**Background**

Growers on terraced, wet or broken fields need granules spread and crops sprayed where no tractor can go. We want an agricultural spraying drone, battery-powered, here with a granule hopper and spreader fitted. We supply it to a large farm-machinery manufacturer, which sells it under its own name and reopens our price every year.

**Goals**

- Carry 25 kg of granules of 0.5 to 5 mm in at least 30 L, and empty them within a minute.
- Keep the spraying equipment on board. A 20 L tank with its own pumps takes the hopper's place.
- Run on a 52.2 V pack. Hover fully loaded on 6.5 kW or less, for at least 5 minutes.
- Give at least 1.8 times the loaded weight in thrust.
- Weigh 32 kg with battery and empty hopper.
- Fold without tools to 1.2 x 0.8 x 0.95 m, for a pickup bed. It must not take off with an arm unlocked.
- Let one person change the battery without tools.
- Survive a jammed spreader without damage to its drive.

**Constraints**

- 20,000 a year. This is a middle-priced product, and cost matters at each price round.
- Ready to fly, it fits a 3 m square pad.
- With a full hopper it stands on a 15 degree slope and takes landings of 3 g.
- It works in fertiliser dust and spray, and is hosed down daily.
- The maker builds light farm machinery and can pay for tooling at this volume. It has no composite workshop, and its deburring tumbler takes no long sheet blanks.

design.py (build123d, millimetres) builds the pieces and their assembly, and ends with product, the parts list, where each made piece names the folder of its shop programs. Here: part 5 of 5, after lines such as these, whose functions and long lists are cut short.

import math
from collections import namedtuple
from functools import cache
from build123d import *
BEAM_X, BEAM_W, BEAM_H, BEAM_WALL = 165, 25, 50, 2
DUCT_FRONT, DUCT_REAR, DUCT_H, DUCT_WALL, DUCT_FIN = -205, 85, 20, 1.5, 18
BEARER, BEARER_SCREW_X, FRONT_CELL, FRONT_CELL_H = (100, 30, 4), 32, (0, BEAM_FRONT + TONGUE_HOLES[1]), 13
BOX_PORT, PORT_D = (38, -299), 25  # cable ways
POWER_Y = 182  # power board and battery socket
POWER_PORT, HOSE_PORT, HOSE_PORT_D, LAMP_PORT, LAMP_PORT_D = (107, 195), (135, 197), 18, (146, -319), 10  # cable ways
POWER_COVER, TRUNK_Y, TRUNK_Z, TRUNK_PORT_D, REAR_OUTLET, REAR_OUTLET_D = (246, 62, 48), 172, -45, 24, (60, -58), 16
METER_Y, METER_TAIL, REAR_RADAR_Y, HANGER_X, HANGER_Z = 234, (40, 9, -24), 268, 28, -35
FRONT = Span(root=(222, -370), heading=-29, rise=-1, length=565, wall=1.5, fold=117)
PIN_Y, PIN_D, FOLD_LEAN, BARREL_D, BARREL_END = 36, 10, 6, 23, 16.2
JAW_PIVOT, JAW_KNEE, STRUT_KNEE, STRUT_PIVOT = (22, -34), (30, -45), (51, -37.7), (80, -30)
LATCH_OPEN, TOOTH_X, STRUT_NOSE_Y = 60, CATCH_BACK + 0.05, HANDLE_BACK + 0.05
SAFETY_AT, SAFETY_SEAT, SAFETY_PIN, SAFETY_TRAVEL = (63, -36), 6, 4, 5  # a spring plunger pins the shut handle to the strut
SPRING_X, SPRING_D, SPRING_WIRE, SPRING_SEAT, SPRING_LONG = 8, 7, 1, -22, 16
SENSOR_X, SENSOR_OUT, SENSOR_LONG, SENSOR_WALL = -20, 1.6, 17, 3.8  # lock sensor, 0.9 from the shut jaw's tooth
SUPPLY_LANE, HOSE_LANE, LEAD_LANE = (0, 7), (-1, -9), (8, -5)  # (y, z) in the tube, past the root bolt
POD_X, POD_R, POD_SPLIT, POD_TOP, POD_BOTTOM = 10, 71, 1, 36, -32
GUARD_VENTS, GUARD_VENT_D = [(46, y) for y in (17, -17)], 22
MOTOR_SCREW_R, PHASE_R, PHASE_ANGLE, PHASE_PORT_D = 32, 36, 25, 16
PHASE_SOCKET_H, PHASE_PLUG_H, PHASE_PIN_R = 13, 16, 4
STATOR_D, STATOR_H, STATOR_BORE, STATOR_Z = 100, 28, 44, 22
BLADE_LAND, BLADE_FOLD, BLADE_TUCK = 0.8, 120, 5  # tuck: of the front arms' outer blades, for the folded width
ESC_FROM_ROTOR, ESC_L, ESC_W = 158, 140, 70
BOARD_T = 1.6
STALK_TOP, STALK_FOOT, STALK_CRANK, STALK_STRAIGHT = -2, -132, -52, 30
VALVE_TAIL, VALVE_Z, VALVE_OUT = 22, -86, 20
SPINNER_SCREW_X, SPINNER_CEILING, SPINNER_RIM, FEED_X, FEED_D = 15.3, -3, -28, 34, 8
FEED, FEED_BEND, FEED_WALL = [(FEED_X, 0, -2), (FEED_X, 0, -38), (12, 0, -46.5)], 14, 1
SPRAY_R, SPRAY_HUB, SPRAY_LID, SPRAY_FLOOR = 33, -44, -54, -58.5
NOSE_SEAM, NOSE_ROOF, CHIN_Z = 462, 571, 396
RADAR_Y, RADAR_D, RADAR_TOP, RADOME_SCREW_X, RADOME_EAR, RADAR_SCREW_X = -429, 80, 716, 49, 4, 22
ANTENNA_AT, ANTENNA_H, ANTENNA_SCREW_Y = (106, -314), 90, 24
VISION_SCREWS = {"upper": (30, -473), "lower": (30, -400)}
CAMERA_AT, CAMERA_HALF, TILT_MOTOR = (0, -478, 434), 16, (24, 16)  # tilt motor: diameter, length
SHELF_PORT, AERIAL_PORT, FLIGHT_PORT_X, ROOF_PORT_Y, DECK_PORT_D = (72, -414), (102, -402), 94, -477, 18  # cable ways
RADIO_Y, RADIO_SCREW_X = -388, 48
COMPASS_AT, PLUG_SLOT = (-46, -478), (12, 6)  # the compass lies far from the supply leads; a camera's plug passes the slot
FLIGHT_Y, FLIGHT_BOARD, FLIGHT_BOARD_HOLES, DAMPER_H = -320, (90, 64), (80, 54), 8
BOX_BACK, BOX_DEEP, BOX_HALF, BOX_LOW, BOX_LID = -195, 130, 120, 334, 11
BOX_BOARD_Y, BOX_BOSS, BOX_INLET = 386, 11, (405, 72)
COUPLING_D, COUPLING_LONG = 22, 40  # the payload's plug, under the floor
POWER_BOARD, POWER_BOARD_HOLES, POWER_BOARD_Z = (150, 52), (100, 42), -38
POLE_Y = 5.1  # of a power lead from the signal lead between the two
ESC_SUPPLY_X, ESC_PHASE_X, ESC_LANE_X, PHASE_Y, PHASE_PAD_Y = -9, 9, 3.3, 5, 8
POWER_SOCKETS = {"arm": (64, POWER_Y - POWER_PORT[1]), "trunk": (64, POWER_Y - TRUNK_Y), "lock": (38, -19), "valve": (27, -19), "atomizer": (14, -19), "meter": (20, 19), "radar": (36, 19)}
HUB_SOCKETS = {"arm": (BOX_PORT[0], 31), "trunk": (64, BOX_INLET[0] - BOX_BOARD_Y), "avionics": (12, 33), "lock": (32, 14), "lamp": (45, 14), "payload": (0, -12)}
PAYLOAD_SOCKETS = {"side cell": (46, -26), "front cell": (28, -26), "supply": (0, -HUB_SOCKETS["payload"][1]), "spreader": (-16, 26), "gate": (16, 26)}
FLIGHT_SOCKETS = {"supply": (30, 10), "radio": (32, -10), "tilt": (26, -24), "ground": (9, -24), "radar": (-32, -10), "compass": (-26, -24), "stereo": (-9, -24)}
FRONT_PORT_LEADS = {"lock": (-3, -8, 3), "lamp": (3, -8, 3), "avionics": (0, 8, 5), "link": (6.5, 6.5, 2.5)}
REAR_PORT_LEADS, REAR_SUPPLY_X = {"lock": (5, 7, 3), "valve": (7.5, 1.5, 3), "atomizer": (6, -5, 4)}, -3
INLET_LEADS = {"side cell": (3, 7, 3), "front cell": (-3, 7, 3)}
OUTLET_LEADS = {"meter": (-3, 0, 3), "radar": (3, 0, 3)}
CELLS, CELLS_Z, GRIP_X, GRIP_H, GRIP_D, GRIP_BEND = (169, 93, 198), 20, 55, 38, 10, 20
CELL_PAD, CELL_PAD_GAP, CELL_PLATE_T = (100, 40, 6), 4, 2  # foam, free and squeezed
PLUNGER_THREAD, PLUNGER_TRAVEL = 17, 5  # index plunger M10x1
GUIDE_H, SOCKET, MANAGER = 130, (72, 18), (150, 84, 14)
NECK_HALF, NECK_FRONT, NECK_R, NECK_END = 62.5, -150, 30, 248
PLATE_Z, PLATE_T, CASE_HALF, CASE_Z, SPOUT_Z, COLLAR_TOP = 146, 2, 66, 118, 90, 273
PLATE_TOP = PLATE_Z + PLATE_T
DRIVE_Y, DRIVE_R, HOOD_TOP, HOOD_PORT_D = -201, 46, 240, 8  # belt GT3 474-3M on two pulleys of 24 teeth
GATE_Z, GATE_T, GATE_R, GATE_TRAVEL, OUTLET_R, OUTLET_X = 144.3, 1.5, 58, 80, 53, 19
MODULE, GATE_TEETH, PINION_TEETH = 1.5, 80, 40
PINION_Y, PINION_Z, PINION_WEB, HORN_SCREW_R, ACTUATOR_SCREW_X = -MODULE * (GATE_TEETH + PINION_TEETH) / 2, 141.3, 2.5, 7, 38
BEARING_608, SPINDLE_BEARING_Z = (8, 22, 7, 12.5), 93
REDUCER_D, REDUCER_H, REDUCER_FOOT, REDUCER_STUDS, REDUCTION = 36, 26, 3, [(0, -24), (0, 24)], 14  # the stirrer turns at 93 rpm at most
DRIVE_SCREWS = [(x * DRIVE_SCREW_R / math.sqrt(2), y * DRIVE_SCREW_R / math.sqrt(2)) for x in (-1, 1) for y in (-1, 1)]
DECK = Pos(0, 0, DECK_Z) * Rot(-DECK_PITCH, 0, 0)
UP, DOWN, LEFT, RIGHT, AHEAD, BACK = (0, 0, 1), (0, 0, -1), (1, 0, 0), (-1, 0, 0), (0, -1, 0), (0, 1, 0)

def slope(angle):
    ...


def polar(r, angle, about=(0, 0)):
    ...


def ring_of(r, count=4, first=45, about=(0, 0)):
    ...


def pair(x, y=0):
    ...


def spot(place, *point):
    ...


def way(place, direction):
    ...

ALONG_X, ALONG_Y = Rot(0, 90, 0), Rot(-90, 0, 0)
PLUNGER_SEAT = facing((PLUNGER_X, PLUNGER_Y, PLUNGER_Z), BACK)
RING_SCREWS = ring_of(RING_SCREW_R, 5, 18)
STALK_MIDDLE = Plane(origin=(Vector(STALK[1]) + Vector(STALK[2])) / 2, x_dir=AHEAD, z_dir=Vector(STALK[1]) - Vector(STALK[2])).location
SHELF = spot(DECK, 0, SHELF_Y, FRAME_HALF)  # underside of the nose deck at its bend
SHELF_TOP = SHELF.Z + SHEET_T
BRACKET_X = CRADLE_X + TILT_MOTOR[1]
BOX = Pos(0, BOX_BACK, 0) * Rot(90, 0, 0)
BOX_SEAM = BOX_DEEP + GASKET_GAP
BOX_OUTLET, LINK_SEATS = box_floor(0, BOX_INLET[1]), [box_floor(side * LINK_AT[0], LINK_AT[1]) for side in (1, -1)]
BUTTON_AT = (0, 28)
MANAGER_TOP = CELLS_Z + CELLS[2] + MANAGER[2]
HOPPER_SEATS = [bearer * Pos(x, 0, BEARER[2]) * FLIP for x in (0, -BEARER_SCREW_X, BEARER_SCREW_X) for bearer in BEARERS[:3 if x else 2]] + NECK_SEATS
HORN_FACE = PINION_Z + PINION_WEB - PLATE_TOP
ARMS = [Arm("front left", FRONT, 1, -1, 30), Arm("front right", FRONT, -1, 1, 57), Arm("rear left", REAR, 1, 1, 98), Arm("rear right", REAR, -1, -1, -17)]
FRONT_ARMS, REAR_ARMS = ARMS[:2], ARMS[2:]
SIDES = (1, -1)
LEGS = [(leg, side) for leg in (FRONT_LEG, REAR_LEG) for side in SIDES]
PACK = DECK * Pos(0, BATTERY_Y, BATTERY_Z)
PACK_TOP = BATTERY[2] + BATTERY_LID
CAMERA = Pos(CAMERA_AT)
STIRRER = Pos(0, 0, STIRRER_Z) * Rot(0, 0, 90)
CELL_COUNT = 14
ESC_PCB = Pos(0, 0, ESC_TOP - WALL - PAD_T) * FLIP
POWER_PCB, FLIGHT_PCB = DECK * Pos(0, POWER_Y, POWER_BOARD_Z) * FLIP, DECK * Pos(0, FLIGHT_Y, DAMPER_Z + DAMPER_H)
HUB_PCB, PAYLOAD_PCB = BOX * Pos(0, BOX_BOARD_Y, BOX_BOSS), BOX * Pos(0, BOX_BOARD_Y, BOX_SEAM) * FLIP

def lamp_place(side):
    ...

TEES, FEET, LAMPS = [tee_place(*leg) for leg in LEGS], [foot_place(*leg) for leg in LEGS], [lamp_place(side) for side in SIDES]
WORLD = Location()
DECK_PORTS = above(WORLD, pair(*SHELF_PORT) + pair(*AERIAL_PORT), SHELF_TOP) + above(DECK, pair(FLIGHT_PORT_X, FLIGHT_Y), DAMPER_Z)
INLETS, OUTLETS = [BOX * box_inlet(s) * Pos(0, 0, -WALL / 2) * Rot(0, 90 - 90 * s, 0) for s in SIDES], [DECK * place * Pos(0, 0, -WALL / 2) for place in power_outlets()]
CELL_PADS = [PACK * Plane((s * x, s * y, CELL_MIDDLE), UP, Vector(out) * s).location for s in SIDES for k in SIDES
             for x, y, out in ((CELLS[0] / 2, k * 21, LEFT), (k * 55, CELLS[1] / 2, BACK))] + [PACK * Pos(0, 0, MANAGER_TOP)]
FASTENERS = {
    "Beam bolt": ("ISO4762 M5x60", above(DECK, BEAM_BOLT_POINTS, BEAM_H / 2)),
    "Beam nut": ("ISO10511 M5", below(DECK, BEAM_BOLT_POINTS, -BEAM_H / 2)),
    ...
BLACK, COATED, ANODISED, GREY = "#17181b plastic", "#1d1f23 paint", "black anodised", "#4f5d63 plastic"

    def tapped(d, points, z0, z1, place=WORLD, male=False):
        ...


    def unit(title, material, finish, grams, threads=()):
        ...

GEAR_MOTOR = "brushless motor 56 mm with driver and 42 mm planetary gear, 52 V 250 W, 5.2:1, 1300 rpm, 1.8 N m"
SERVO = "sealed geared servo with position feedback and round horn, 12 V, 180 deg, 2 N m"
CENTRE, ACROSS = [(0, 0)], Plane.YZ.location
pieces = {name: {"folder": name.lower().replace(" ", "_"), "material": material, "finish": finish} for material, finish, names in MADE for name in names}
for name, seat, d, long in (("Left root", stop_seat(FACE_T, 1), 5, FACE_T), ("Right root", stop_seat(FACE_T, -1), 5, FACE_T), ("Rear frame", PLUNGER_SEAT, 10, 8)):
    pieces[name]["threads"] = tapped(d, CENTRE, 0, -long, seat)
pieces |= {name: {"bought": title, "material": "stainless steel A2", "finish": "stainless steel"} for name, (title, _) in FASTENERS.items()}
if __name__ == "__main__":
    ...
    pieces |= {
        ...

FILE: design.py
        "Pouch cell": unit("lithium polymer pouch cell 3.73 V 15.5 Ah, 15 C, 25 C peak", "lithium polymer", "aluminium", 385),
        "Battery manager": unit("battery management and protection module 14S 250 A, 400 A peak, with switch, fuse and thermistors", "aluminium and FR4", "aluminium", 280),
        "Battery button": unit("sealed push button 16 mm with charge lamps, snap-in", "PC", BLACK, 8),
        "Rivet nut": unit("blind rivet nut M5, flat head, sheet 0.5-3, stainless", "stainless steel", "stainless steel", 2, tapped(5, CENTRE, -6.5, -12)),
        "Spreader motor": unit(GEAR_MOTOR, "steel and aluminium", "steel", 480, tapped(3, DRIVE_SCREWS, 0, 8)),
        "Spreader motor shaft": unit(GEAR_MOTOR, "steel C45", "steel", 14),
        "Gate servo": unit(SERVO, "PA6, glass-filled", BLACK, 75, tapped(3, pair(ACTUATOR_SCREW_X), 0, 7)),
        "Gate servo shaft": unit(SERVO, "stainless steel", "stainless steel", 14, tapped(3, ring_of(HORN_SCREW_R), HORN_FACE, -0.2)),
        "Pulley": unit("timing pulley GT3 3M, 24 teeth, 9 mm belt, bore 8", "aluminium", "aluminium", 15, tapped(4, CENTRE, 4, 8, Pos(0, 0, 16) * ALONG_X)),
        "Belt": unit("timing belt GT3 3M, 9 wide, endless, 474 long, 158 teeth, 220 N", "neoprene rubber", "black rubber", 11),
    }

    # ------------------------------------------------------------ bodies, joints and order

    bodies, joins, joints, stops, loops, springs, drives, bench = {"frame": ["Front frame-1"]}, [], [], [], [], [], [], []

    def of(piece, k=0, each=1):
        """The names of the k-th set of a piece's copies."""
        return [f"{piece}-{k * each + n + 1}" for n in range(each)]

    def hinge(name, on, moves, place, axis=UP, **more):
        joints.append({"name": name, "type": "hinge", "on": on, "moves": moves, "at": place.position, "axis": way(place, axis), **more})

    def put(names, place=None, direction=UP, travel=60):
        step = {"put": [names] if isinstance(names, str) else names}
        return step if place is None else step | {"from": way(place, direction), "travel": travel}

    def fit(name, k=0, each=None):
        """A set of fasteners goes in along its own axis."""
        places = FASTENERS[name][1]
        return put(of(name, k, each or len(places)), places[k * (each or 0)], UP, 70)

    def group(name, *steps):
        bench.append({"group": name, "steps": list(steps)})
        return "@" + name

    def stowed(arm):
        """Blades laid back along the arm, a little away from the hopper, and the latch unpinned and open."""
        tuck = BLADE_TUCK * (arm.span is FRONT)  # the outer blade is the second where the arm folds anticlockwise
        return {f"{arm.name} rotor": 90 + 8 * arm.hand - arm.phase, f"{arm.name} blade 1": 90 + tuck * (arm.hand < 0), f"{arm.name} blade 2": -90 - tuck * (arm.hand > 0),
                f"{arm.name} safety": SAFETY_TRAVEL, f"{arm.name} latch": LATCH_OPEN}

    arm_steps, propeller_steps = [], []
    for i, arm in enumerate(ARMS):
        n, one = arm.name, lambda piece: f"{piece}-{i + 1}"
        frame, tube, bung = ("Front frame-1", one("Front tube"), one("Front cable clamp")) if arm.span is FRONT else ("Rear frame-1", f"Rear tube-{i - 1}", f"Cable clamp-{i - 1}")
        root = f"{'Left' if arm.side > 0 else 'Right'} root-{i // 2 + 1}"
        blades, bushes, sleeves = of("Blade CCW" if arm.spin > 0 else "Blade CW", i // 2, 2), of("Blade bush", i, 2), of("Pivot sleeve", i, 2)
        outer, inner, washers = of("Motor bearing outer", i, 2), of("Motor bearing inner", i, 2), of("Friction washer", i, 4)
        pivots, pins, clamps = of("Latch pivot", i, 2), of("Latch pin", i, 2), of("Blade clamp", i, 2)
        bodies[f"{n} arm"] = [root, tube, bung, *outer, *of("Controller strap", i, 2), *of("Lens screw", i, 2),
                              *map(one, ["Hinge pin", "Hinge washer", "Hinge screw", "Stop screw", "Stop nut", "Root bolt", "Ball stud", "Latch spring", "Motor mount", "Mount cap", "Motor guard", "Cross bolt",
                                         "Motor base", "Phase socket", "Phase plug", "Stator", "Bearing spacer", "Bearing cover", "Controller case", "Controller saddle", "Controller lens", "Controller board",
                                         "Thermal pad", "Controller gasket", "Controller seal", "Lamp window"]),
                              *(c for piece in ("Clamp screw", "Motor screw", "Strap screw", "Controller board screw") for c in of(piece, i, 4))]
        bodies[f"{n} rotor"] = [*inner, *washers, *clamps, *map(one, ["Motor bell", "Magnet ring", "Motor shaft", "Wave washer", "Circlip", "Propeller hub"]),
                                *of("Propeller screw", i, 4), *of("Blade bolt", i, 2), *of("Blade nut", i, 2), *sleeves, *of("Ring screw", i, len(RING_SCREWS))]
        bodies |= {f"{n} jaw": [one("Latch jaw"), pivots[0], pins[0]], f"{n} handle": [one("Latch handle"), one("Safety plunger body")],
                   f"{n} strut": [one("Latch strut"), pivots[1], pins[1]], f"{n} safety": [one("Safety plunger pin")]}
        joins += [[tube, root, "glue"], [bung, tube, "press"], [one("Motor mount"), tube, "clamp"], [one("Mount cap"), tube, "clamp"], [one("Stator"), one("Motor base"), "glue"],
                  [one("Thermal pad"), one("Controller case"), "glue"], [one("Magnet ring"), one("Motor bell"), "press"], [one("Motor shaft"), one("Motor bell"), "press"], [one("Circlip"), one("Motor shaft"), "snap"],
                  [one("Safety plunger body"), one("Latch handle"), "press"], [one("Phase socket"), one("Motor base"), "glue"], [one("Phase plug"), one("Phase socket"), "press"],
                  [one("Controller seal"), one("Controller saddle"), "press"], [one("Controller gasket"), one("Controller saddle"), "glue"], [one("Lamp window"), one("Controller case"), "glue"],
                  *([ring, one("Motor base"), "press"] for ring in outer), *([bush, blade, "press"] for bush, blade in zip(bushes, blades)),
                  [inner[1], one("Motor shaft"), "press"],
                  *([sleeve, frame, "press"] for sleeve in of("Wear sleeve", i, 2)), *([band, tube, "clamp"] for band in of("Controller strap", i, 2)),
                  *([pin, one(link), "press"] for both in (pivots, pins) for pin, link in zip(both, ("Latch jaw", "Latch strut")))]

        first = {} if arm.span is FRONT else stowed(ARMS[i - 2]) | {f"{ARMS[i - 2].name} fold": FRONT.fold}  # the front arms fold first
        hinge(f"{n} fold", "frame", f"{n} arm", arm.hinge * Pos(0, PIN_Y), range=[0, arm.span.fold], after=first | stowed(arm), holds_by=[one("Latch jaw"), frame])
        hinge(f"{n} jaw", f"{n} arm", f"{n} jaw", arm.latch * Pos(*JAW_PIVOT))
        hinge(f"{n} latch", f"{n} jaw", f"{n} handle", arm.latch * Pos(*JAW_KNEE), DOWN, range=[0, LATCH_OPEN], after={f"{n} fold": 0, f"{n} safety": SAFETY_TRAVEL})
        joints.append({"name": f"{n} safety", "type": "slide", "on": f"{n} handle", "moves": f"{n} safety", "at": arm.safety.position, "axis": way(arm.safety, UP), "range": [0, SAFETY_TRAVEL]})
        hinge(f"{n} strut", f"{n} arm", f"{n} strut", arm.latch * Pos(*STRUT_PIVOT))
        hinge(f"{n} rotor", f"{n} arm", f"{n} rotor", arm.hub)
        for k, (blade, place) in enumerate(zip(blades, arm.blades)):
            bodies[f"{n} blade {k + 1}"] = [blade, bushes[k]]
            hinge(f"{n} blade {k + 1}", f"{n} rotor", f"{n} blade {k + 1}", place, range=[-BLADE_FOLD, BLADE_FOLD], holds_by=[washers[2 * k], blade])
        loops.append({"between": [f"{n} strut", f"{n} handle"], "at": spot(arm.latch, *STRUT_KNEE), "axis": way(arm.latch, UP)})
        stops += [{"joint": f"{n} fold", "at": at, "between": [piece, frame]} for at, piece in ((0, one("Stop screw")), (arm.span.fold, root))]  # folded, its ball stud holds it on the stop
        stops.append({"joint": f"{n} latch", "at": 0, "between": [one("Latch handle"), one("Latch strut")]})
        springs.append({"copy": one("Latch spring"), "from": [f"{n} arm", spot(arm.latch, SPRING_X, SPRING_SEAT)], "to": [f"{n} jaw", spot(arm.latch, SPRING_X, SPRING_SEAT - SPRING_LONG)]})
        drives.append({"joint": f"{n} rotor", "by": [one("Stator"), one("Magnet ring")], "rated": 10, "peak": 20, "speed": 3080 * 6})  # without load; the blades take its full power at 2600 rpm

        bell = group(f"{n} bell", put(one("Motor bell")), put(one("Motor shaft"), arm.motor, UP, 70), put(one("Magnet ring"), arm.motor, DOWN),
                     fit("Ring screw", i, len(RING_SCREWS)), put(one("Wave washer"), arm.motor, DOWN))
        # The shaft goes in while the bore is still open from below, where a tube backs the upper bearing's inner ring; the lower bearing is then pressed by both its rings
        motor = group(f"{n} motor", put(one("Motor base")), put(one("Phase socket"), arm.motor), put(one("Stator"), arm.motor),
                      put([outer[1], inner[1]], arm.motor, DOWN), put(bell, arm.motor, UP, 70), put(one("Bearing spacer"), arm.motor, DOWN),
                      put([outer[0], inner[0]], arm.motor, DOWN), put(one("Circlip"), arm.motor, DOWN), put(one("Bearing cover"), arm.motor, DOWN),
                      put(one("Motor mount"), arm.motor, DOWN), fit("Motor screw", i, 4))
        # The leads are soldered to the bare board; their plugs pass the saddle's and the tube's ports, and come out at the tube's two ends
        controller = group(f"{n} controller", put(one("Controller case")), put(one("Lamp window"), arm.esc, RIGHT), put(one("Thermal pad"), arm.esc, DOWN), put(one("Controller board"), arm.esc, DOWN),
                           fit("Controller board screw", i, 4), *(put(one(piece), arm.esc, DOWN) for piece in ("Controller gasket", "Controller saddle", "Controller seal")),
                           put(one("Controller lens"), arm.esc), fit("Lens screw", i, 2))
        if arm.span is FRONT:
            bodies[f"{n} arm"] += of("Guard screw", i, 4)
            under = [fit("Guard screw", i, 4)]
        else:
            k, own = i - 2, lambda piece: f"{piece}-{i - 1}"
            bodies[f"{n} arm"] += [*map(own, ["Stalk socket", "Stalk", "Solenoid valve", "Atomizer housing", "Feed tube", "Atomizer motor"]), *of("Stalk screw", k, 4),
                                   *(c for piece in ("Stalk pin", "Valve screw", "Atomizer screw") for c in of(piece, k, 2))]
            bodies[f"{n} atomizer"] = list(map(own, ["Atomizer shaft", "Spray disc", "Spray disc lid", "Spray disc screw"]))
            joins += [[own("Spray disc lid"), own("Spray disc"), "weld"], [own("Feed tube"), own("Atomizer housing"), "glue"], *([pin, own("Stalk"), "press"] for pin in of("Stalk pin", k, 2))]
            hinge(f"{n} atomizer", f"{n} arm", f"{n} atomizer", arm.spinner * Pos(0, 0, SPRAY_HUB))
            drives.append({"joint": f"{n} atomizer", "by": [own("Atomizer motor"), own("Atomizer shaft")], "rated": 0.07, "peak": 0.15, "speed": 12000 * 6})
            wheel = group(f"{n} spray disc", put(own("Spray disc")), put(own("Spray disc lid"), arm.spinner))
            atomizer = group(f"{n} atomizer", put(own("Atomizer housing")), put([own("Atomizer motor"), own("Atomizer shaft")], arm.spinner, DOWN), fit("Atomizer screw", k, 2),
                             put(own("Feed tube"), arm.spinner, DOWN), put(wheel, arm.spinner, DOWN), fit("Spray disc screw", k, 1), put(own("Stalk"), arm.spinner),
                             fit("Stalk pin", 2 * k + 1, 1), put(own("Solenoid valve"), arm.stalk * STALK_MIDDLE, BACK), fit("Valve screw", k, 2))
            under = [put(own("Stalk socket"), arm.pod, DOWN), fit("Stalk screw", k, 4), put(atomizer, arm.pod, DOWN), fit("Stalk pin", 2 * k, 1)]
        wired = group(f"{n} tube", put(tube), put(controller, arm.esc), put(of("Controller strap", i, 2), arm.esc, DOWN), fit("Strap screw", i, 4), put(bung, arm.tube, RIGHT, 100))
        whole = group(f"{n} arm", put(root), fit("Stop screw", i, 1), fit("Stop nut", i, 1), put(wired, arm.tube, LEFT, 100), fit("Root bolt", i, 1), put(one("Ball stud"), arm.stud),
                      put(motor, arm.pod), put(one("Phase plug")) | {"path": [way(arm.pod, DOWN) * 14, way(arm.pod, LEFT) * 8, way(arm.pod, DOWN) * 60]}, put(one("Mount cap"), arm.pod, DOWN),
                      fit("Clamp screw", i, 4), fit("Cross bolt", i, 1), put(one("Motor guard"), arm.pod, DOWN), *under)
        latch = group(f"{n} latch", put(one("Latch handle")), put([one("Latch jaw"), one("Latch strut")], arm.latch, BACK), fit("Latch pin", i, 2),
                      put([one("Safety plunger body"), one("Safety plunger pin")], arm.safety))
        sensor = group(f"{n} lock sensor", put(one("Lock sensor")), put(one("Sensor nut"), arm.sensor))
        arm_steps += [put(of("Wear sleeve", i, 2)[0], arm.pin), put(of("Wear sleeve", i, 2)[1], arm.pin, DOWN),
                      put(one("Fold grommet")) | {"path": [way(arm.port, UP) * 8, way(DECK, UP) * 70]},
                      put(sensor) | {"path": [way(arm.sensor, DOWN) * 8, way(DECK, UP) * 70]},
                      put(whole, arm.hinge, LEFT), put(one("Hinge pin"), arm.pin, UP, 80), put(one("Hinge washer"), arm.pin, DOWN), fit("Hinge screw", i, 1),
                      put(one("Latch spring"), arm.latch, AHEAD), put(latch, arm.latch, AHEAD, 30), fit("Latch pivot", i, 2)]
        bushed = [group(f"{n} blade {k + 1}", put(blades[k]), put(bushes[k], arm.hub)) for k in range(2)]
        propeller = group(f"{n} propeller", put(clamps[0]), fit("Blade bolt", i, 2), put(sleeves, arm.hub), put(one("Propeller hub"), arm.hub), put(washers[::2], arm.hub), *(put(b, arm.hub) for b in bushed),
                          put(washers[1::2], arm.hub), put(clamps[1], arm.hub), fit("Blade nut", i, 2))
        propeller_steps += [put(propeller, arm.hub), fit("Propeller screw", i, 4)]

    cells, pads, rivet_nuts = of("Pouch cell", 0, CELL_COUNT), of("Cell pad", 0, len(CELL_PADS)), of("Rivet nut", 0, len(HOPPER_SEATS))
    bodies |= {
        "camera": ["Tilt rotor-1", "Camera cradle-1", "Pilot camera-1", *of("Cradle screw", 0, 2), *of("Camera screw", 0, 2)],
        "disc": ["Spindle-1", "Spindle bearing inner-1", "Pulley-1", "Set screw-1", "Spindle shim-1", "Plate bearing inner-1", "Reducer input-1", "Spreader disc-1", "Disc screw-1"],
        "stirrer": ["Reducer output-1", "Shear pin-1", "Stirrer hub-1", "Stirrer-1", "Stirrer washer-1", "Stirrer screw-1"],
        "spreader drive": ["Spreader motor shaft-1", "Pulley-2", "Set screw-2"],
        "gate": ["Gate-1"],
        "gate drive": ["Gate servo shaft-1", "Gate pinion-1", *of("Pinion screw", 0, 4)],
        "battery catch": ["Plunger pin-1"],
        "battery": ["Battery case-1", "Battery lid-1", "Battery handle-1", "Battery plug-1", "Battery manager-1", "Battery button-1", *cells, *pads,
                    "Plug gasket-1", "Battery gasket-1", "Catch bush-1", "Cell plate-1", *of("Battery lid screw", 0, 4), *of("Handle screw", 0, 2)],
    }
    hinge("camera tilt", "frame", "camera", CAMERA, LEFT, range=[0, 90])
    hinge("spreader disc", "frame", "disc", Pos(0, 0, SPINDLE_BEARING_Z))
    hinge("spreader motor", "frame", "spreader drive", Pos(0, DRIVE_Y, PLATE_Z))
    hinge("stirrer", "frame", "stirrer", Pos(0, 0, PLATE_TOP + REDUCER_H))
    hinge("hopper gate", "frame", "gate", Pos(0, 0, GATE_Z), range=[0, GATE_TRAVEL])
    hinge("gate servo", "frame", "gate drive", Pos(0, PINION_Y, PLATE_Z))
    joints += [{"name": "battery catch", "type": "slide", "on": "frame", "moves": "battery catch", "at": (DECK * PLUNGER_SEAT).position, "axis": way(DECK, BACK), "range": [0, PLUNGER_TRAVEL]},
               {"name": "battery", "type": "slide", "on": "frame", "moves": "battery", "at": spot(PACK, 0, 0, GUIDE_H / 2), "axis": way(DECK, UP), "range": [0, GUIDE_H],
                "after": {"battery catch": PLUNGER_TRAVEL}, "comes_out": True, "holds_by": "hand"}]
    stops.append({"joint": "battery", "at": 0, "between": ["Battery case-1", "Battery guide-1"]})
    drives += [{"joint": "camera tilt", "by": ["Tilt stator-1", "Tilt rotor-1"], "rated": 0.02, "peak": 0.03, "speed": 120},
               {"joint": "spreader disc", "by": ["Spreader motor-1", "Spreader motor shaft-1"], "rated": 1.7, "peak": 2.5, "speed": 1300 * 6},
               {"joint": "hopper gate", "by": ["Gate servo-1", "Gate servo shaft-1"], "rated": 1.3, "peak": 3.6, "speed": 150}]
    side_loops = ["Left loop-1", "Right loop-1"]
    joins += [["Battery socket-1", "Power board-1", "solder"], ["Battery manager-1", cells[CELL_COUNT // 2], "glue"],
              ["Battery plug-1", "Plug gasket-1", "glue"], *([piece, "Battery case-1", "glue"] for piece in ("Plug gasket-1", "Battery gasket-1", "Catch bush-1", "Cell plate-1")),
              *([pad, on, "glue"] for pad, on in zip(pads, [*(cells[k] for k in (-1, -3, -1, 2, 0, 2, 0, -3)), "Battery manager-1"])),
              ["Power gasket-1", "Rear frame-1", "glue"], ["Neck seal-1", "Funnel-1", "glue"], ["Compass-1", "Nose deck-1", "glue"], ["Blanking plug-1", "Box grommet-2", "press"],
              ["Socket gasket-1", "Battery socket-1", "glue"], ["Box gasket-1", "Electronics box-1", "glue"],  # the gaskets are self-adhesive
              ["Plate bearing inner-1", "Spindle-1", "press"], *([stud, "Outlet plate-1", "press"] for stud in of("Reducer stud", 0, 2)),
              *(["Shear pin-1", piece, "press"] for piece in ("Stirrer hub-1", "Reducer output-1")),  # sold oversize, it springs into both drilled holes
              ["Battery button-1", "Battery lid-1", "snap"], ["Hopper lid-1", "Hopper-1", "snap"], ["Lid seal-1", "Hopper lid-1", "press"],
              ["Plate bearing outer-1", "Outlet plate-1", "glue"], ["Spindle bearing outer-1", "Drive case-1", "glue"],  # retaining compound
              [cells[CELL_COUNT // 2], "Cell plate-1", "glue"], *([a, b, "glue"] for a, b in zip(cells, cells[1:])), *([nut, "Hopper-1", "crimp"] for nut in rivet_nuts),
              *([antenna, "Nose shell-1", "glue"] for antenna in of("Antenna", 0, 2)), *([f"{half}-{k + 1}", side_loops[k], "clamp"] for k in range(2) for half in ("Lamp", "Lamp strap"))]
    keepers = of("Front keeper", 0, 2) + of("Rear keeper", 0, 2)
    joins += [[grommet, bracket, "snap"] for grommet, bracket in zip(of("Stud socket", 0, 4), keepers)]
    for panel, grommets in (("Front frame-1", of("Fold grommet", 0, 2) + of("Frame grommet", 0, 2) + of("Front port seal", 0, 2)), ("Electronics box-1", of("Box grommet", 0, 2)),
                            ("Rear frame-1", of("Fold grommet", 1, 2) + of("Hose grommet", 0, 2) + of("Rear port seal", 0, 2)), ("Drive hood-1", of("Hood grommet")),
                            ("Power cover-1", of("Grommet", 0, 2) + of("Outlet seal")), ("Nose deck-1", of("Deck grommet", 0, len(DECK_PORTS)))):
        joins += [[grommet, panel, "snap"] for grommet in grommets]
    for k in range(len(LEGS)):
        joins += [[f"Tee half-{k + 1}", side_loops[k % 2], "clamp"], [f"Foot pad-{k + 1}", side_loops[k % 2], "glue"]]

    gimbal = group("gimbal", put(["Tilt stator-1", "Tilt rotor-1"]), put("Camera cradle-1", WORLD, RIGHT), fit("Cradle screw"), put("Pilot camera-1", WORLD, AHEAD), fit("Camera screw"),
                   put("Camera bracket-1", WORLD, LEFT), fit("Tilt motor screw"))

    avionics = group("avionics", put("Nose deck-1"), *(put(f"Deck grommet-{k + 1}", port) for k, port in enumerate(DECK_PORTS)),
                     put(of("Damper", 0, 4), DECK), fit("Damper screw"), put("Radio module-1", WORLD, DOWN), fit("Radio screw"), put("Front radar-1", WORLD),
                     fit("Radar screw"), put("Radome-1", WORLD, UP, 180), fit("Radome bolt"), fit("Radome nut"), put(gimbal, WORLD, DOWN), fit("Camera bolt"), fit("Camera nut"),
                     put("Compass-1", WORLD), put("Flight board-1", DECK), fit("Flight board screw"))
    nose = group("nose", put("Nose shell-1"), put(of("Antenna", 0, 2), WORLD), put(of("Antenna cap", 0, 2), WORLD, UP, 90), put("Stereo camera-1", WORLD), fit("Roof screw"))
    chin = group("chin", put("Chin-1"), put("Ground camera-1", WORLD, DOWN), fit("Ground camera screw"))
    box = group("box", put("Electronics box-1"), put("Distribution board-1", BOX, UP, 130), fit("Distribution board screw"), put(["Payload socket-1", *of("Link antenna", 0, 2)], BOX * BOX_OUTLET),
                put(["Socket nut-1", *of("Antenna nut", 0, 2)]) | {"path": [way(BOX * BOX_OUTLET, DOWN) * 15, way(BOX, UP) * 90]})
    cover = group("front cover", put("Front cover-1"), put("Payload board-1", BOX, DOWN), fit("Payload board screw"))
    power = group("power board", put("Power board-1"), put("Battery socket-1", DECK), put("Socket gasket-1", DECK))
    tray = group("power cover", put("Power cover-1"), *map(put, ["Grommet-1", "Grommet-2", "Outlet seal-1"], OUTLETS))
    pack_lid = group("battery lid", put("Battery lid-1"), put("Battery button-1", PACK), put("Battery handle-1", PACK), fit("Handle screw"))
    stack = group("cell stack", put("Cell plate-1"), *(put(c, PACK, UP, 200) for c in [*cells, "Battery manager-1"]), *map(put, pads, CELL_PADS))
    battery = group("battery", put("Battery case-1"), put("Catch bush-1", PACK, BACK), *(put(c, PACK, UP, 250) for c in ["Plug gasket-1", "Battery plug-1", stack, "Battery gasket-1"]),
                    put(pack_lid, PACK), fit("Battery lid screw"))
    filler_cap = group("hopper lid", put("Hopper lid-1"), put("Lid seal-1", WORLD, DOWN))
    hopper = group("hopper", put("Hopper-1"), *(put(nut, seat, UP, 15) for nut, seat in zip(rivet_nuts, HOPPER_SEATS)), put(of("Hopper bearer", 0, 3), DECK, DOWN), fit("Bearer screw"),
                   put("Sieve-1", WORLD), put(filler_cap, WORLD))
    spindle = group("spindle", put("Spindle-1"), put("Pulley-1", WORLD), fit("Set screw", 0, 1), put("Spindle shim-1", WORLD))
    # The drive is built on the open plate, where the belt is seen and tightened; the case goes over it last
    plate = group("outlet plate", put("Outlet plate-1"), put(of("Reducer stud", 0, 2), WORLD, DOWN), put(["Plate bearing outer-1", "Plate bearing inner-1"], WORLD),
                  put(["Spreader motor-1", "Spreader motor shaft-1"], WORLD), put(["Gate servo-1", "Gate servo shaft-1"], WORLD), put("Gate pinion-1", WORLD, DOWN), fit("Pinion screw"), fit("Drive screw"),
                  *(put(piece, WORLD, DOWN) for piece in ("Gate-1", "Gate seat-1", spindle, "Pulley-2")), fit("Set screw", 1, 1), put("Belt-1", WORLD, DOWN, 100))
    case = group("drive case", put("Drive case-1"), put(["Spindle bearing outer-1", "Spindle bearing inner-1"], WORLD))
    spreader = group("spreader", put(plate), put(case, WORLD, DOWN, 100), put(["Reducer case-1", "Reducer input-1", "Reducer output-1"], WORLD), fit("Reducer nut"),
                     put("Stirrer-1", WORLD), put("Stirrer hub-1", WORLD), put("Shear pin-1", STIRRER, AHEAD), put("Stirrer washer-1", WORLD), fit("Stirrer screw"),
                     put("Drive hood-1", WORLD, UP, 100), fit("Hood screw"), put("Hood grommet-1", WORLD), put("Funnel-1", WORLD), fit("Funnel screw"), put("Neck seal-1", WORLD),
                     put("Disc guard-1", WORLD, DOWN), fit("Disc guard screw"), put("Spreader disc-1", WORLD, DOWN), fit("Disc screw"))
    order = [
        *bench, put("Front frame-1"), put(of("Frame grommet", 0, 2), DECK, DOWN), put(of("Side beam", 0, 2), DECK, BACK), put("Rear frame-1", DECK, BACK),
        put(of("Hose grommet", 0, 2), DECK), fit("Beam bolt"), fit("Beam nut"),
        *(step for k, side in enumerate(SIDES) for step in (put(of("Crush sleeve", k, 2), DECK, (side, 0, 0)), put(f"Side load cell-{k + 1}", DECK, (side, 0, 0)),
                                                            fit("Side cell screw", k, 2), put(f"Cable duct-{k + 1}", DECK, DOWN), fit("Duct screw", k, 2))),
        put("Front load cell-1", DECK), fit("Front cell screw"), put(power, DECK, DOWN), fit("Power board screw"),
        *(step for k, (a, bracket) in enumerate(zip(ARMS, keepers))
          for step in (put(bracket, a.keeper, LEFT), fit("Keeper screw", k, 2), put(f"Stud socket-{k + 1}", a.keeper, LEFT))),
        put(box, DECK, DOWN), fit("Box bolt"), fit("Box nut"), *arm_steps, put(of("Rear port seal", 0, 2), DECK),
        put("Box grommet-1", WORLD, LEFT), put("Box grommet-2", WORLD, RIGHT), put("Blanking plug-1", INLETS[1], DOWN),
        put(of("Leg bracket", 0, 4), DECK, DOWN), fit("Bracket screw"), put(side_loops, DECK, DOWN),
        *(step for k, foot in enumerate(FEET) for step in (fit("Leg bolt", k, 1), fit("Leg nut", k, 1), put(f"Foot pad-{k + 1}", foot, LEFT, 30))),
        put("Power gasket-1", DECK, DOWN), put(tray, DECK, DOWN), fit("Power cover screw"), put("Flow meter-1", DECK, DOWN), put("Rear radar-1", DECK, BACK), fit("Hanger screw"),
        put([*of("Front lid", 0, 2), "Rear lid-1"], DECK), fit("Lid screw"), put("Battery guide-1", DECK), fit("Guide screw"), fit("Socket screw"),
        put(avionics, DECK, UP, 120), fit("Nose deck screw"), put(nose, WORLD, UP, 260),
        *(step for k, bar in ((0, "Front crossbar-1"), (2, "Rear crossbar-1")) for step in (
            put([f"Tee half-{k + 1}", f"Tee mate-{k + 2}"], TEES[k]), put(bar, TEES[k], DOWN), put([f"Tee mate-{k + 1}", f"Tee half-{k + 2}"], TEES[k], DOWN))),
        *(fit(part, k, each) for k in range(len(TEES)) for part, each in (("Tee bolt", 2), ("Tee nut", 2), ("Crossbar bolt", 1), ("Crossbar nut", 1))),
        *(step for k, lamp in enumerate(LAMPS) for step in (put(f"Lamp-{k + 1}", lamp), put(f"Lamp strap-{k + 1}", lamp, DOWN), fit("Lamp screw", k, 2))),
        put(of("Front port seal", 0, 2)) | {"path": [way(DECK, DOWN) * 25, way(BOX, UP) * 60]},  # the box is shut once all its leads are plugged in
        put("Box gasket-1", BOX), put(cover) | {"path": [Vector(AHEAD) * 20, Vector(DOWN) * 200]}, fit("Front cover screw"),
        put(chin) | {"path": [Vector(DOWN) * 85, Vector(AHEAD) * 250]}, fit("Chin screw"),
        put(hopper, DECK, UP, 300), fit("Hopper screw"), put(spreader, WORLD, DOWN), fit("Neck screw", 0, 2), fit("Neck screw", 1, 2), put("Payload plug-1", BOX * BOX_OUTLET, UP, 20),
        *propeller_steps, put(battery, DECK, UP, 300), put(["Plunger body-1", "Plunger pin-1"], DECK, BACK),
    ]

    # ------------------------------------------------------------ cables

    #   Four fused 75 V converters of 4 A on the distribution board: 24 V (lamps, valves), 12 V (sensors outside, each branch fused), and two of 12 V for
    #   the avionics alone, each on its own lead and joined by diodes on the flight board. 5 V and 3.3 V: made on each board.
    # Lift motors: three 6 mm2 phase leads from the arm's controller board to a plug under the motor, without encoder or brake; its supply is 2 x 10 mm2 with a CAN lead,
    #   from the power board (rear) or through the trunks and the distribution board (front). The trunks' middle leads take 24 V, 12 V and signals aft.
    # Payload board, on 52 V behind a 10 A fuse: three load cells, and through the payload socket the spreader motor or the tank's two pumps (52 V, speed pulses), the gate
    #   servo (12 V, pulse) and the tank's level switch; atomizers (52 V, fused, speed pulse), valves (24 V, switched) and flow meter through the trunks and the power board.
    # Distribution board: lamps (24 V, switched) and the four lock sensors. Flight board: radars, stereo modules, compass, tilt motor and radio (supply, data).
    # Radio module: the pilot camera's video, two link antennas and two RTK antennas.
    # All boards are coated, and those on 52 V lie behind gaskets and split seals; the frame's trays and the battery bay are wet, and drain.
    cables = []
    SHEATH, RED = "black rubber", "#b3261e plastic"

    def via(place, *points, body="frame", spread=(0, 0, 0)):
        """Corners of a cable's way; leads that run side by side lie one spread apart."""
        return [(body, spot(place, *point), way(place, spread)) for point in points]

    def socket(board, at, out, side=1, spread=(0, 0, 0)):
        """Straight out of a socket on a board."""
        return via(board, (side * at[0], at[1], BOARD_T), (side * at[0], at[1], out), spread=spread)

    def lead(d, corners, aside=0, finish=SHEATH):
        points = [point + spread * aside for _, point, spread in corners]
        runs = [(b - a).normalized() for a, b in zip(points, points[1:])]
        through, radius = [[corners[0][0], points[0], runs[0]]], 3.5 * d
        for (body, *_), point, a, b in zip(corners[1:], points[1:], runs, runs[1:]):
            half = a.get_angle(b) / 2
            reach = max(radius * slope(half), d / 2)
            middle = [[body, point + (b - a).normalized() * (reach * slope(half / 2)), (a + b).normalized()]] if half > 15 else []
            through += [[body, point - a * reach, a], *middle, [body, point + b * reach, b]]
        cables.append({"d": d, "finish": finish, "through": through + [[corners[-1][0], points[-1], runs[-1]]]})

    def supply(corners):
        for d, aside, finish in ((6, POLE_Y, RED), (4, 0, SHEATH), (6, -POLE_Y, SHEATH)):
            lead(d, corners, aside, finish)

    def passing(port, hole):
        """Where a lead passes a seal in a frame's floor, and its diameter."""
        return (port[0] + hole[0], port[1] + hole[1]), hole[2]

    for arm in ARMS:
        s, h, body, port = arm.side, arm.hand, f"{arm.name} arm", arm.span.length - ESC_FROM_ROTOR
        deck = lambda *points, spread=(0, 0, 0): via(DECK, *((s * x, y, z) for x, y, z in points), spread=(s * spread[0], *spread[1:]))
        inside = lambda *points, body=body, spread=(0, 0, 0): via(arm.tube, *((x, y, h * z) for x, y, z in points), body=body, spread=spread)
        pod = lambda *points, spread=(0, 0, 0): via(arm.pod, *((x, h * y, z) for x, y, z in points), body=body, spread=spread)
        sensor = via(arm.sensor, (0, 0, -30), (0, 0, SENSOR_OUT - SENSOR_LONG))
        pad_z = ESC_PCB.position.Z - BOARD_T
        if arm.span is FRONT:
            x, y = BOX_PORT
            start = (socket(HUB_PCB, HUB_SOCKETS["arm"], 0, s, (-s, 0, 0))[:1] + deck((x, y, -69.3), spread=(-s, 0, 0)) + deck((x, y, 6), spread=(-s, 0, s))
                     + deck((96, -352, 6), (130, -352, 6), (130, -296, 6), (178, -296, 6), (178, -345, 6), spread=(0, 0, s)))  # 90 of slack; the fold takes 61
            (lock, d), (lamp, _) = (passing(BOX_PORT, FRONT_PORT_LEADS[name]) for name in ("lock", "lamp"))
            lead(d, socket(HUB_PCB, HUB_SOCKETS["lock"], 40, s) + deck((*lock, -88), (*lock, -6), (90, -334, -7), (150, -336, -8), (200, -338, -10)) + sensor)
            lead(d, socket(HUB_PCB, HUB_SOCKETS["lamp"], 40, s) + deck((*lamp, -88), (*lamp, -7), (90, -326, -7), (*LAMP_PORT, -7), (*LAMP_PORT, -55))
                 + via(lamp_place(s), (-110, -s * 8, -12), (-75, -s * 13, -5), (-30, -s * 12, 5), (-12, -s * 12, 5)))
        else:
            (x, y), (vent_x, vent_y), tail = POWER_PORT, GUARD_VENTS[0], METER_Y + METER_TAIL[1]
            start = (deck((POWER_SOCKETS["arm"][0], y, TRUNK_Z), (x + REAR_SUPPLY_X, y, TRUNK_Z), spread=(0, h, 0)) + deck((x + REAR_SUPPLY_X, y, 20), spread=(0.4 * h, 0.8 * h, 0.4 * h))
                     + deck((136, 160, 14), (176, 160, 14), spread=(0, 0, h)))  # 75 of slack; the fold takes 64
            lock, d = passing(POWER_PORT, REAR_PORT_LEADS["lock"])
            lead(d, socket(POWER_PCB, POWER_SOCKETS["lock"], 16, s) + deck((*lock, -54), (*lock, 16), (150, 192, 16)) + sensor)
            valve = lambda *points: via(arm.stalk * STALK_MIDDLE, *points, body=body)
            for name, level, lane, end in (("valve", 24, 0, valve((s * 9, VALVE_TAIL, 42), (s * 9, VALVE_TAIL, 20))),
                                           ("atomizer", 28, -4, via(arm.spinner, (40, s * 21, 62), (0, s * SPINNER_SCREW_X, 26), (0, s * SPINNER_SCREW_X, SPINNER_CEILING), body=body))):
                at, d = passing(POWER_PORT, REAR_PORT_LEADS[name])
                lead(d, socket(POWER_PCB, POWER_SOCKETS[name], level, s) + deck((*at, POWER_BOARD_Z - level), (*at, 18 + lane), (137, 158, lane), (169, 160, lane))
                     + inside((-30, 7.5, 2 + lane), body="frame") + inside(*((x, LEAD_LANE[0], LEAD_LANE[1] + lane) for x in (70, 130)), (port - 50, -3 + lane, -10), (port + 30, -3 + lane, -11))
                     + pod((-40, 10 + lane, -7), (vent_x - 9, 11 + lane, -7), (vent_x - 7, vent_y + 4 + lane, -40)) + end)
            lead(10, deck((METER_TAIL[0] - 2, tail, -59), (58, tail, -59), (106, 252, -92), (*HOSE_PORT, -90), (HOSE_PORT[0] - 2, HOSE_PORT[1] - 1, -6))
                 + inside((10, 0, -2), (75, *HOSE_LANE), (130, *HOSE_LANE), (port - 60, -10.5, 0), (port + 15, -10.5, 0), (port + 70, 0, 9)) + pod((-35, 8, 4), (vent_x, 12, 4), (vent_x, vent_y + 2, -50))
                 + valve((0, VALVE_TAIL, 40), (0, VALVE_TAIL, 26)))  # spray hose
            lead(10, via(arm.spinner, (FEED_X, 0, VALVE_Z - VALVE_OUT - STALK_FOOT + 2), (FEED_X, 0, FEED[0][2] - 2), body=body))
        supply(start + inside((-30, 0, 5), body="frame", spread=(0, 1, 0)) + inside((60, *SUPPLY_LANE), (130, *SUPPLY_LANE), spread=(0, 1, 0)) + inside((230, 0, 4), spread=(0, 0.7, 0.7))
               + inside((port - 70, 0, 0), (port - ESC_LANE_X, 0, 0), (port - ESC_LANE_X, 29, 0), (port + ESC_SUPPLY_X, pad_z, 0), spread=UP))
        x, y = polar(PHASE_R, -PHASE_ANGLE)
        for k, (u, v) in zip((0, h, -h), ring_of(2.6, 3, 0)):
            lead(4, inside((port + ESC_PHASE_X, pad_z, h * k * PHASE_PAD_Y), (port + ESC_LANE_X, 28, h * k * PHASE_Y), (port + ESC_LANE_X, 3, h * k * PHASE_Y), (port + 70, h * v, -4 - u))
                 + pod((-35, v - 8, -6 - u), (x + u, v - 8, -6 - u), (x + u, y + v, 17), (x + u, y + v, POD_TOP - PHASE_PLUG_H)))
            lead(4, pod((x + 2 + u, y + v, POD_TOP + PHASE_SOCKET_H), (x + 2 + u, y + v, POD_TOP + STATOR_Z - 2)))

    inlet_y, inlet_z = BOX_BACK - BOX_INLET[1], BOX_INLET[0]

    def to_payload_board(name, outside, side=1):
        """A load cell's lead, from that far beside the box."""
        back, up, _ = INLET_LEADS[name]
        return via(WORLD, (side * outside, inlet_y + back, inlet_z + up)) + socket(PAYLOAD_PCB, PAYLOAD_SOCKETS[name], BOX_SEAM - BOX_INLET[1] + back, side)[::-1]

    for s in SIDES:
        deck = lambda *points, spread=(0, 0, 0): via(DECK, *((s * x, y, z) for x, y, z in points), spread=(s * spread[0], *spread[1:]))
        world = lambda *points, spread=(0, 0, 0): via(WORLD, *((s * x, y, z) for x, y, z in points), spread=(s * spread[0], *spread[1:]))
        x = BEAM_X - 1
        supply(deck((POWER_SOCKETS["trunk"][0], TRUNK_Y, TRUNK_Z), spread=BACK) + deck((x, TRUNK_Y, TRUNK_Z), spread=(1, 1, 0))
               + deck((x, DUCT_REAR + 12, -39.5), (x, DUCT_FRONT - 9, -39.5), spread=LEFT) + world((x, inlet_y, inlet_z), spread=(1, -1, 0))
               + world((BOX_HALF - 8, inlet_y, inlet_z), spread=AHEAD) + socket(HUB_PCB, HUB_SOCKETS["trunk"], BOX_INLET[1] - BOX_BOSS, s, AHEAD)[::-1])
        lead(3, deck((185, 0, 18), (185, -14, 18), (180, -40, 29), (160, -90, 27), (158, -195, 27), (140, -215, 27)) + to_payload_board("side cell", 140, s))
        lead(2.5, world((*ANTENNA_AT, NOSE_ROOF), (*ANTENNA_AT, NOSE_ROOF - 20), (*AERIAL_PORT, SHELF.Z + 16), (*AERIAL_PORT, SHELF.Z - 11), (RADIO_SCREW_X + 6, AERIAL_PORT[1], SHELF.Z - 11)))
        at, d = passing(BOX_PORT, FRONT_PORT_LEADS["avionics"])
        lead(d, socket(HUB_PCB, HUB_SOCKETS["avionics"], 30, s) + deck((*at, -62), (*at, 8), (FLIGHT_PORT_X - 2, FLIGHT_Y + 1, 12), (FLIGHT_PORT_X - 2, FLIGHT_Y + 1, 64))
             + socket(FLIGHT_PCB, FLIGHT_SOCKETS["supply"], 26, s)[::-1])
        (at, d), (u, v) = passing(BOX_PORT, FRONT_PORT_LEADS["link"]), AERIAL_PORT
        lead(d, via(BOX * LINK_SEATS[s < 0], (0, 0, -10), (0, 0, -40)) + deck((*at, -80), (*at, 19), (FLIGHT_PORT_X + 3, FLIGHT_Y - 2, 19), (FLIGHT_PORT_X + 3, FLIGHT_Y - 2, 44))
             + world((u, v + 4, SHELF.Z + 16), (u, v + 4, SHELF.Z - 11), (RADIO_SCREW_X + 6, v + 12, SHELF.Z - 11)))
    lead(3, via(DECK, (13, FRONT_CELL[1], 28), (134, FRONT_CELL[1], 28)) + to_payload_board("front cell", 135))
    lead(8, socket(HUB_PCB, HUB_SOCKETS["payload"], 0)[:1] + socket(PAYLOAD_PCB, PAYLOAD_SOCKETS["supply"], 0)[:1])
    inner_end, outer_end = (spot(BOX * BOX_OUTLET, 0, 0, z).Z for z in (-12, COUPLING_LONG))
    for name, d, x, end in (("spreader", 5, -3, [(-3, inlet_y, 266), (0, DRIVE_Y, 262), (0, DRIVE_Y, PLATE_TOP + 82)]),
                            ("gate", 4, 3, [(3, inlet_y, 272), (30, -168, 258), (34, -160, 200), (40, -120, 164), (14, -120, 164)])):
        lead(d, socket(PAYLOAD_PCB, PAYLOAD_SOCKETS[name], 22) + via(WORLD, (x, inlet_y, 368), (x, inlet_y, inner_end)))
        lead(d, via(WORLD, (x, inlet_y, outer_end), *end))
    (x, z), rear = REAR_OUTLET, POWER_Y + POWER_COVER[1] / 2
    for name, end in (("meter", [(21, rear + 15, z)]), ("radar", [(x, rear + 36, -72), (20, REAR_RADAR_Y + 29, -62), (20, REAR_RADAR_Y + 29, HANGER_Z - 4)])):
        aside, _, d = OUTLET_LEADS[name]
        lead(d, socket(POWER_PCB, POWER_SOCKETS[name], POWER_BOARD_Z - z) + via(DECK, (x + aside, POWER_Y - 8 - aside, z), (x + aside, rear + 15, z), *end))
    (x, y), (_, camera_y, camera_z), under = SHELF_PORT, CAMERA_AT, SHELF.Z - 36
    for name, d, (u, v), end in (
            ("radio", 4, (x + 3, y + 3), via(WORLD, (38, RADIO_Y, under), (38, RADIO_Y, SHELF.Z - 18))),
            ("tilt", 3, (x + 1, y - 3), via(WORLD, (BRACKET_X - 4, camera_y + 36, camera_z), (BRACKET_X - 4, camera_y + TILT_MOTOR[0] / 2, camera_z))),
            ("ground", 3, (x - 4, y - 1), via(WORLD, (0, VISION_SCREWS["lower"][1] - 4, CHIN_Z + 26), (0, VISION_SCREWS["lower"][1] - 4, CHIN_Z))),
            ("radar", 4, (-x - 2, y + 3), via(WORLD, (0, RADAR_Y, under), (0, RADAR_Y, SHELF_TOP)))):
        lead(d, socket(FLIGHT_PCB, FLIGHT_SOCKETS[name], 5 * d + 4) + via(WORLD, (u, v, SHELF.Z + 5 * d + 6), (u, v, under)) + end)
    lead(3, via(WORLD, (-38, RADIO_Y, SHELF.Z - 18), (-38, RADIO_Y, under), (-60, -430, under - 20)) + via(CAMERA, (-46, 0, 0)) + via(CAMERA, (-CAMERA_HALF, 0, 0), body="camera"))  # video
    x, y = COMPASS_AT
    lead(3, socket(FLIGHT_PCB, FLIGHT_SOCKETS["compass"], 19) + via(WORLD, (-60, -400, SHELF.Z + 16), (-60, -442, SHELF.Z + 14), (x, y + 20, SHELF_TOP + 4), (x, y + 9, SHELF_TOP + 4)))
    lead(3, socket(FLIGHT_PCB, FLIGHT_SOCKETS["stereo"], 19) + via(WORLD, *((u, v, SHELF.Z + 20) for u, v in ((-54, -404), (-54, -460), (-26, ROOF_PORT_Y), (0, ROOF_PORT_Y))), (0, ROOF_PORT_Y, NOSE_ROOF)))
    top, gap = MANAGER_TOP, -CELLS[1] / 2 - 1.5
    for x in (-16, 16):  # flat copper straps, 2 x 24, from the pack's manager to its plug
        lead(2, via(PACK, (x, -30, top), (x, -30, top + 8), (x, gap, top + 8), (x, gap, CELLS_Z - CELL_PLATE_T), body="battery"), finish="copper")
    lead(3, via(PACK, (*BUTTON_AT, top), (*BUTTON_AT, PACK_TOP - 14), body="battery"))

    def running(turns):
        return ({f"{a.name} rotor": 360 * turns * a.spin for a in ARMS} | {f"{a.name} atomizer": -720 * turns for a in REAR_ARMS} | {"spreader disc": 360 * turns})

    def folded(arms):
        return {f"{a.name} fold": a.span.fold * (a in arms) for a in ARMS} | {f"{a.name} latch": LATCH_OPEN for a in ARMS}

    parked = {joint: value + running(8).get(joint, 0) for a in ARMS for joint, value in stowed(a).items()}

    product = {
        "name": "Agricultural quadcopter with spreader and atomizers",
        "yearly": 20000,
        "pieces": pieces, "bodies": bodies, "joins": joins, "joints": joints, "stops": stops, "loops": loops, "springs": springs, "drives": drives,
        "couples": [{"follows": "spreader motor", "drive": "spreader disc", "between": ["Pulley-2", "Pulley-1"], "belt": "Belt-1"},
                    {"follows": "gate servo", "drive": "hopper gate", "ratio": -GATE_TEETH / PINION_TEETH, "between": ["Gate pinion-1", "Gate-1"]},
                    {"follows": "stirrer", "drive": "spreader disc", "ratio": 1 / REDUCTION, "between": ["Reducer output-1", "Reducer input-1"], "unit": True}],
        "tools": [{"on": "Hopper-1", "at": [0, -30, 480], "payload_kg": 25}],
        "carries": [{"on": ["Hopper-1"], "newtons": 245}],
        "balances": True,
        "cables": cables,
        "order": order,
        "show": [{"move": running(1), "seconds": 0.8},
                 {"move": running(4) | {"hopper gate": GATE_TRAVEL, "camera tilt": 90}, "seconds": 1.5, "steady": True},
                 {"move": running(8) | {"hopper gate": 0, "camera tilt": 0}, "seconds": 2, "steady": True},
                 {"move": {f"{a.name} safety": SAFETY_TRAVEL for a in ARMS}, "seconds": 0.3},
                 {"move": parked | folded([]), "seconds": 1},
                 {"move": folded(FRONT_ARMS), "seconds": 1},
                 {"move": folded(ARMS), "seconds": 1}],
        # The liquid tank and its pumps come out when the hopper goes in, so the atomizers are plumbed only as far as the flow meter's couplings
        "spec": {"grams": 32000, "volts": 52.2, "watts": 6500,
                 "flows": [{"of": "granules", "bar": 0, "in": [36, 0, NECK_END], "out": [30, 0, SPOUT_Z + 2], "open": {"hopper gate": GATE_TRAVEL}, "shut": {"hopper gate": 0}, "bore": 20},
                           *({"of": "water", "bar": 1, "in": spot(a.spinner, FEED_X, 0, -4), "out": spot(a.spinner, FEED[-1][0] + 2.5, 0, FEED[-1][2] + 1), "bore": 5} for a in REAR_ARMS)]},
    }
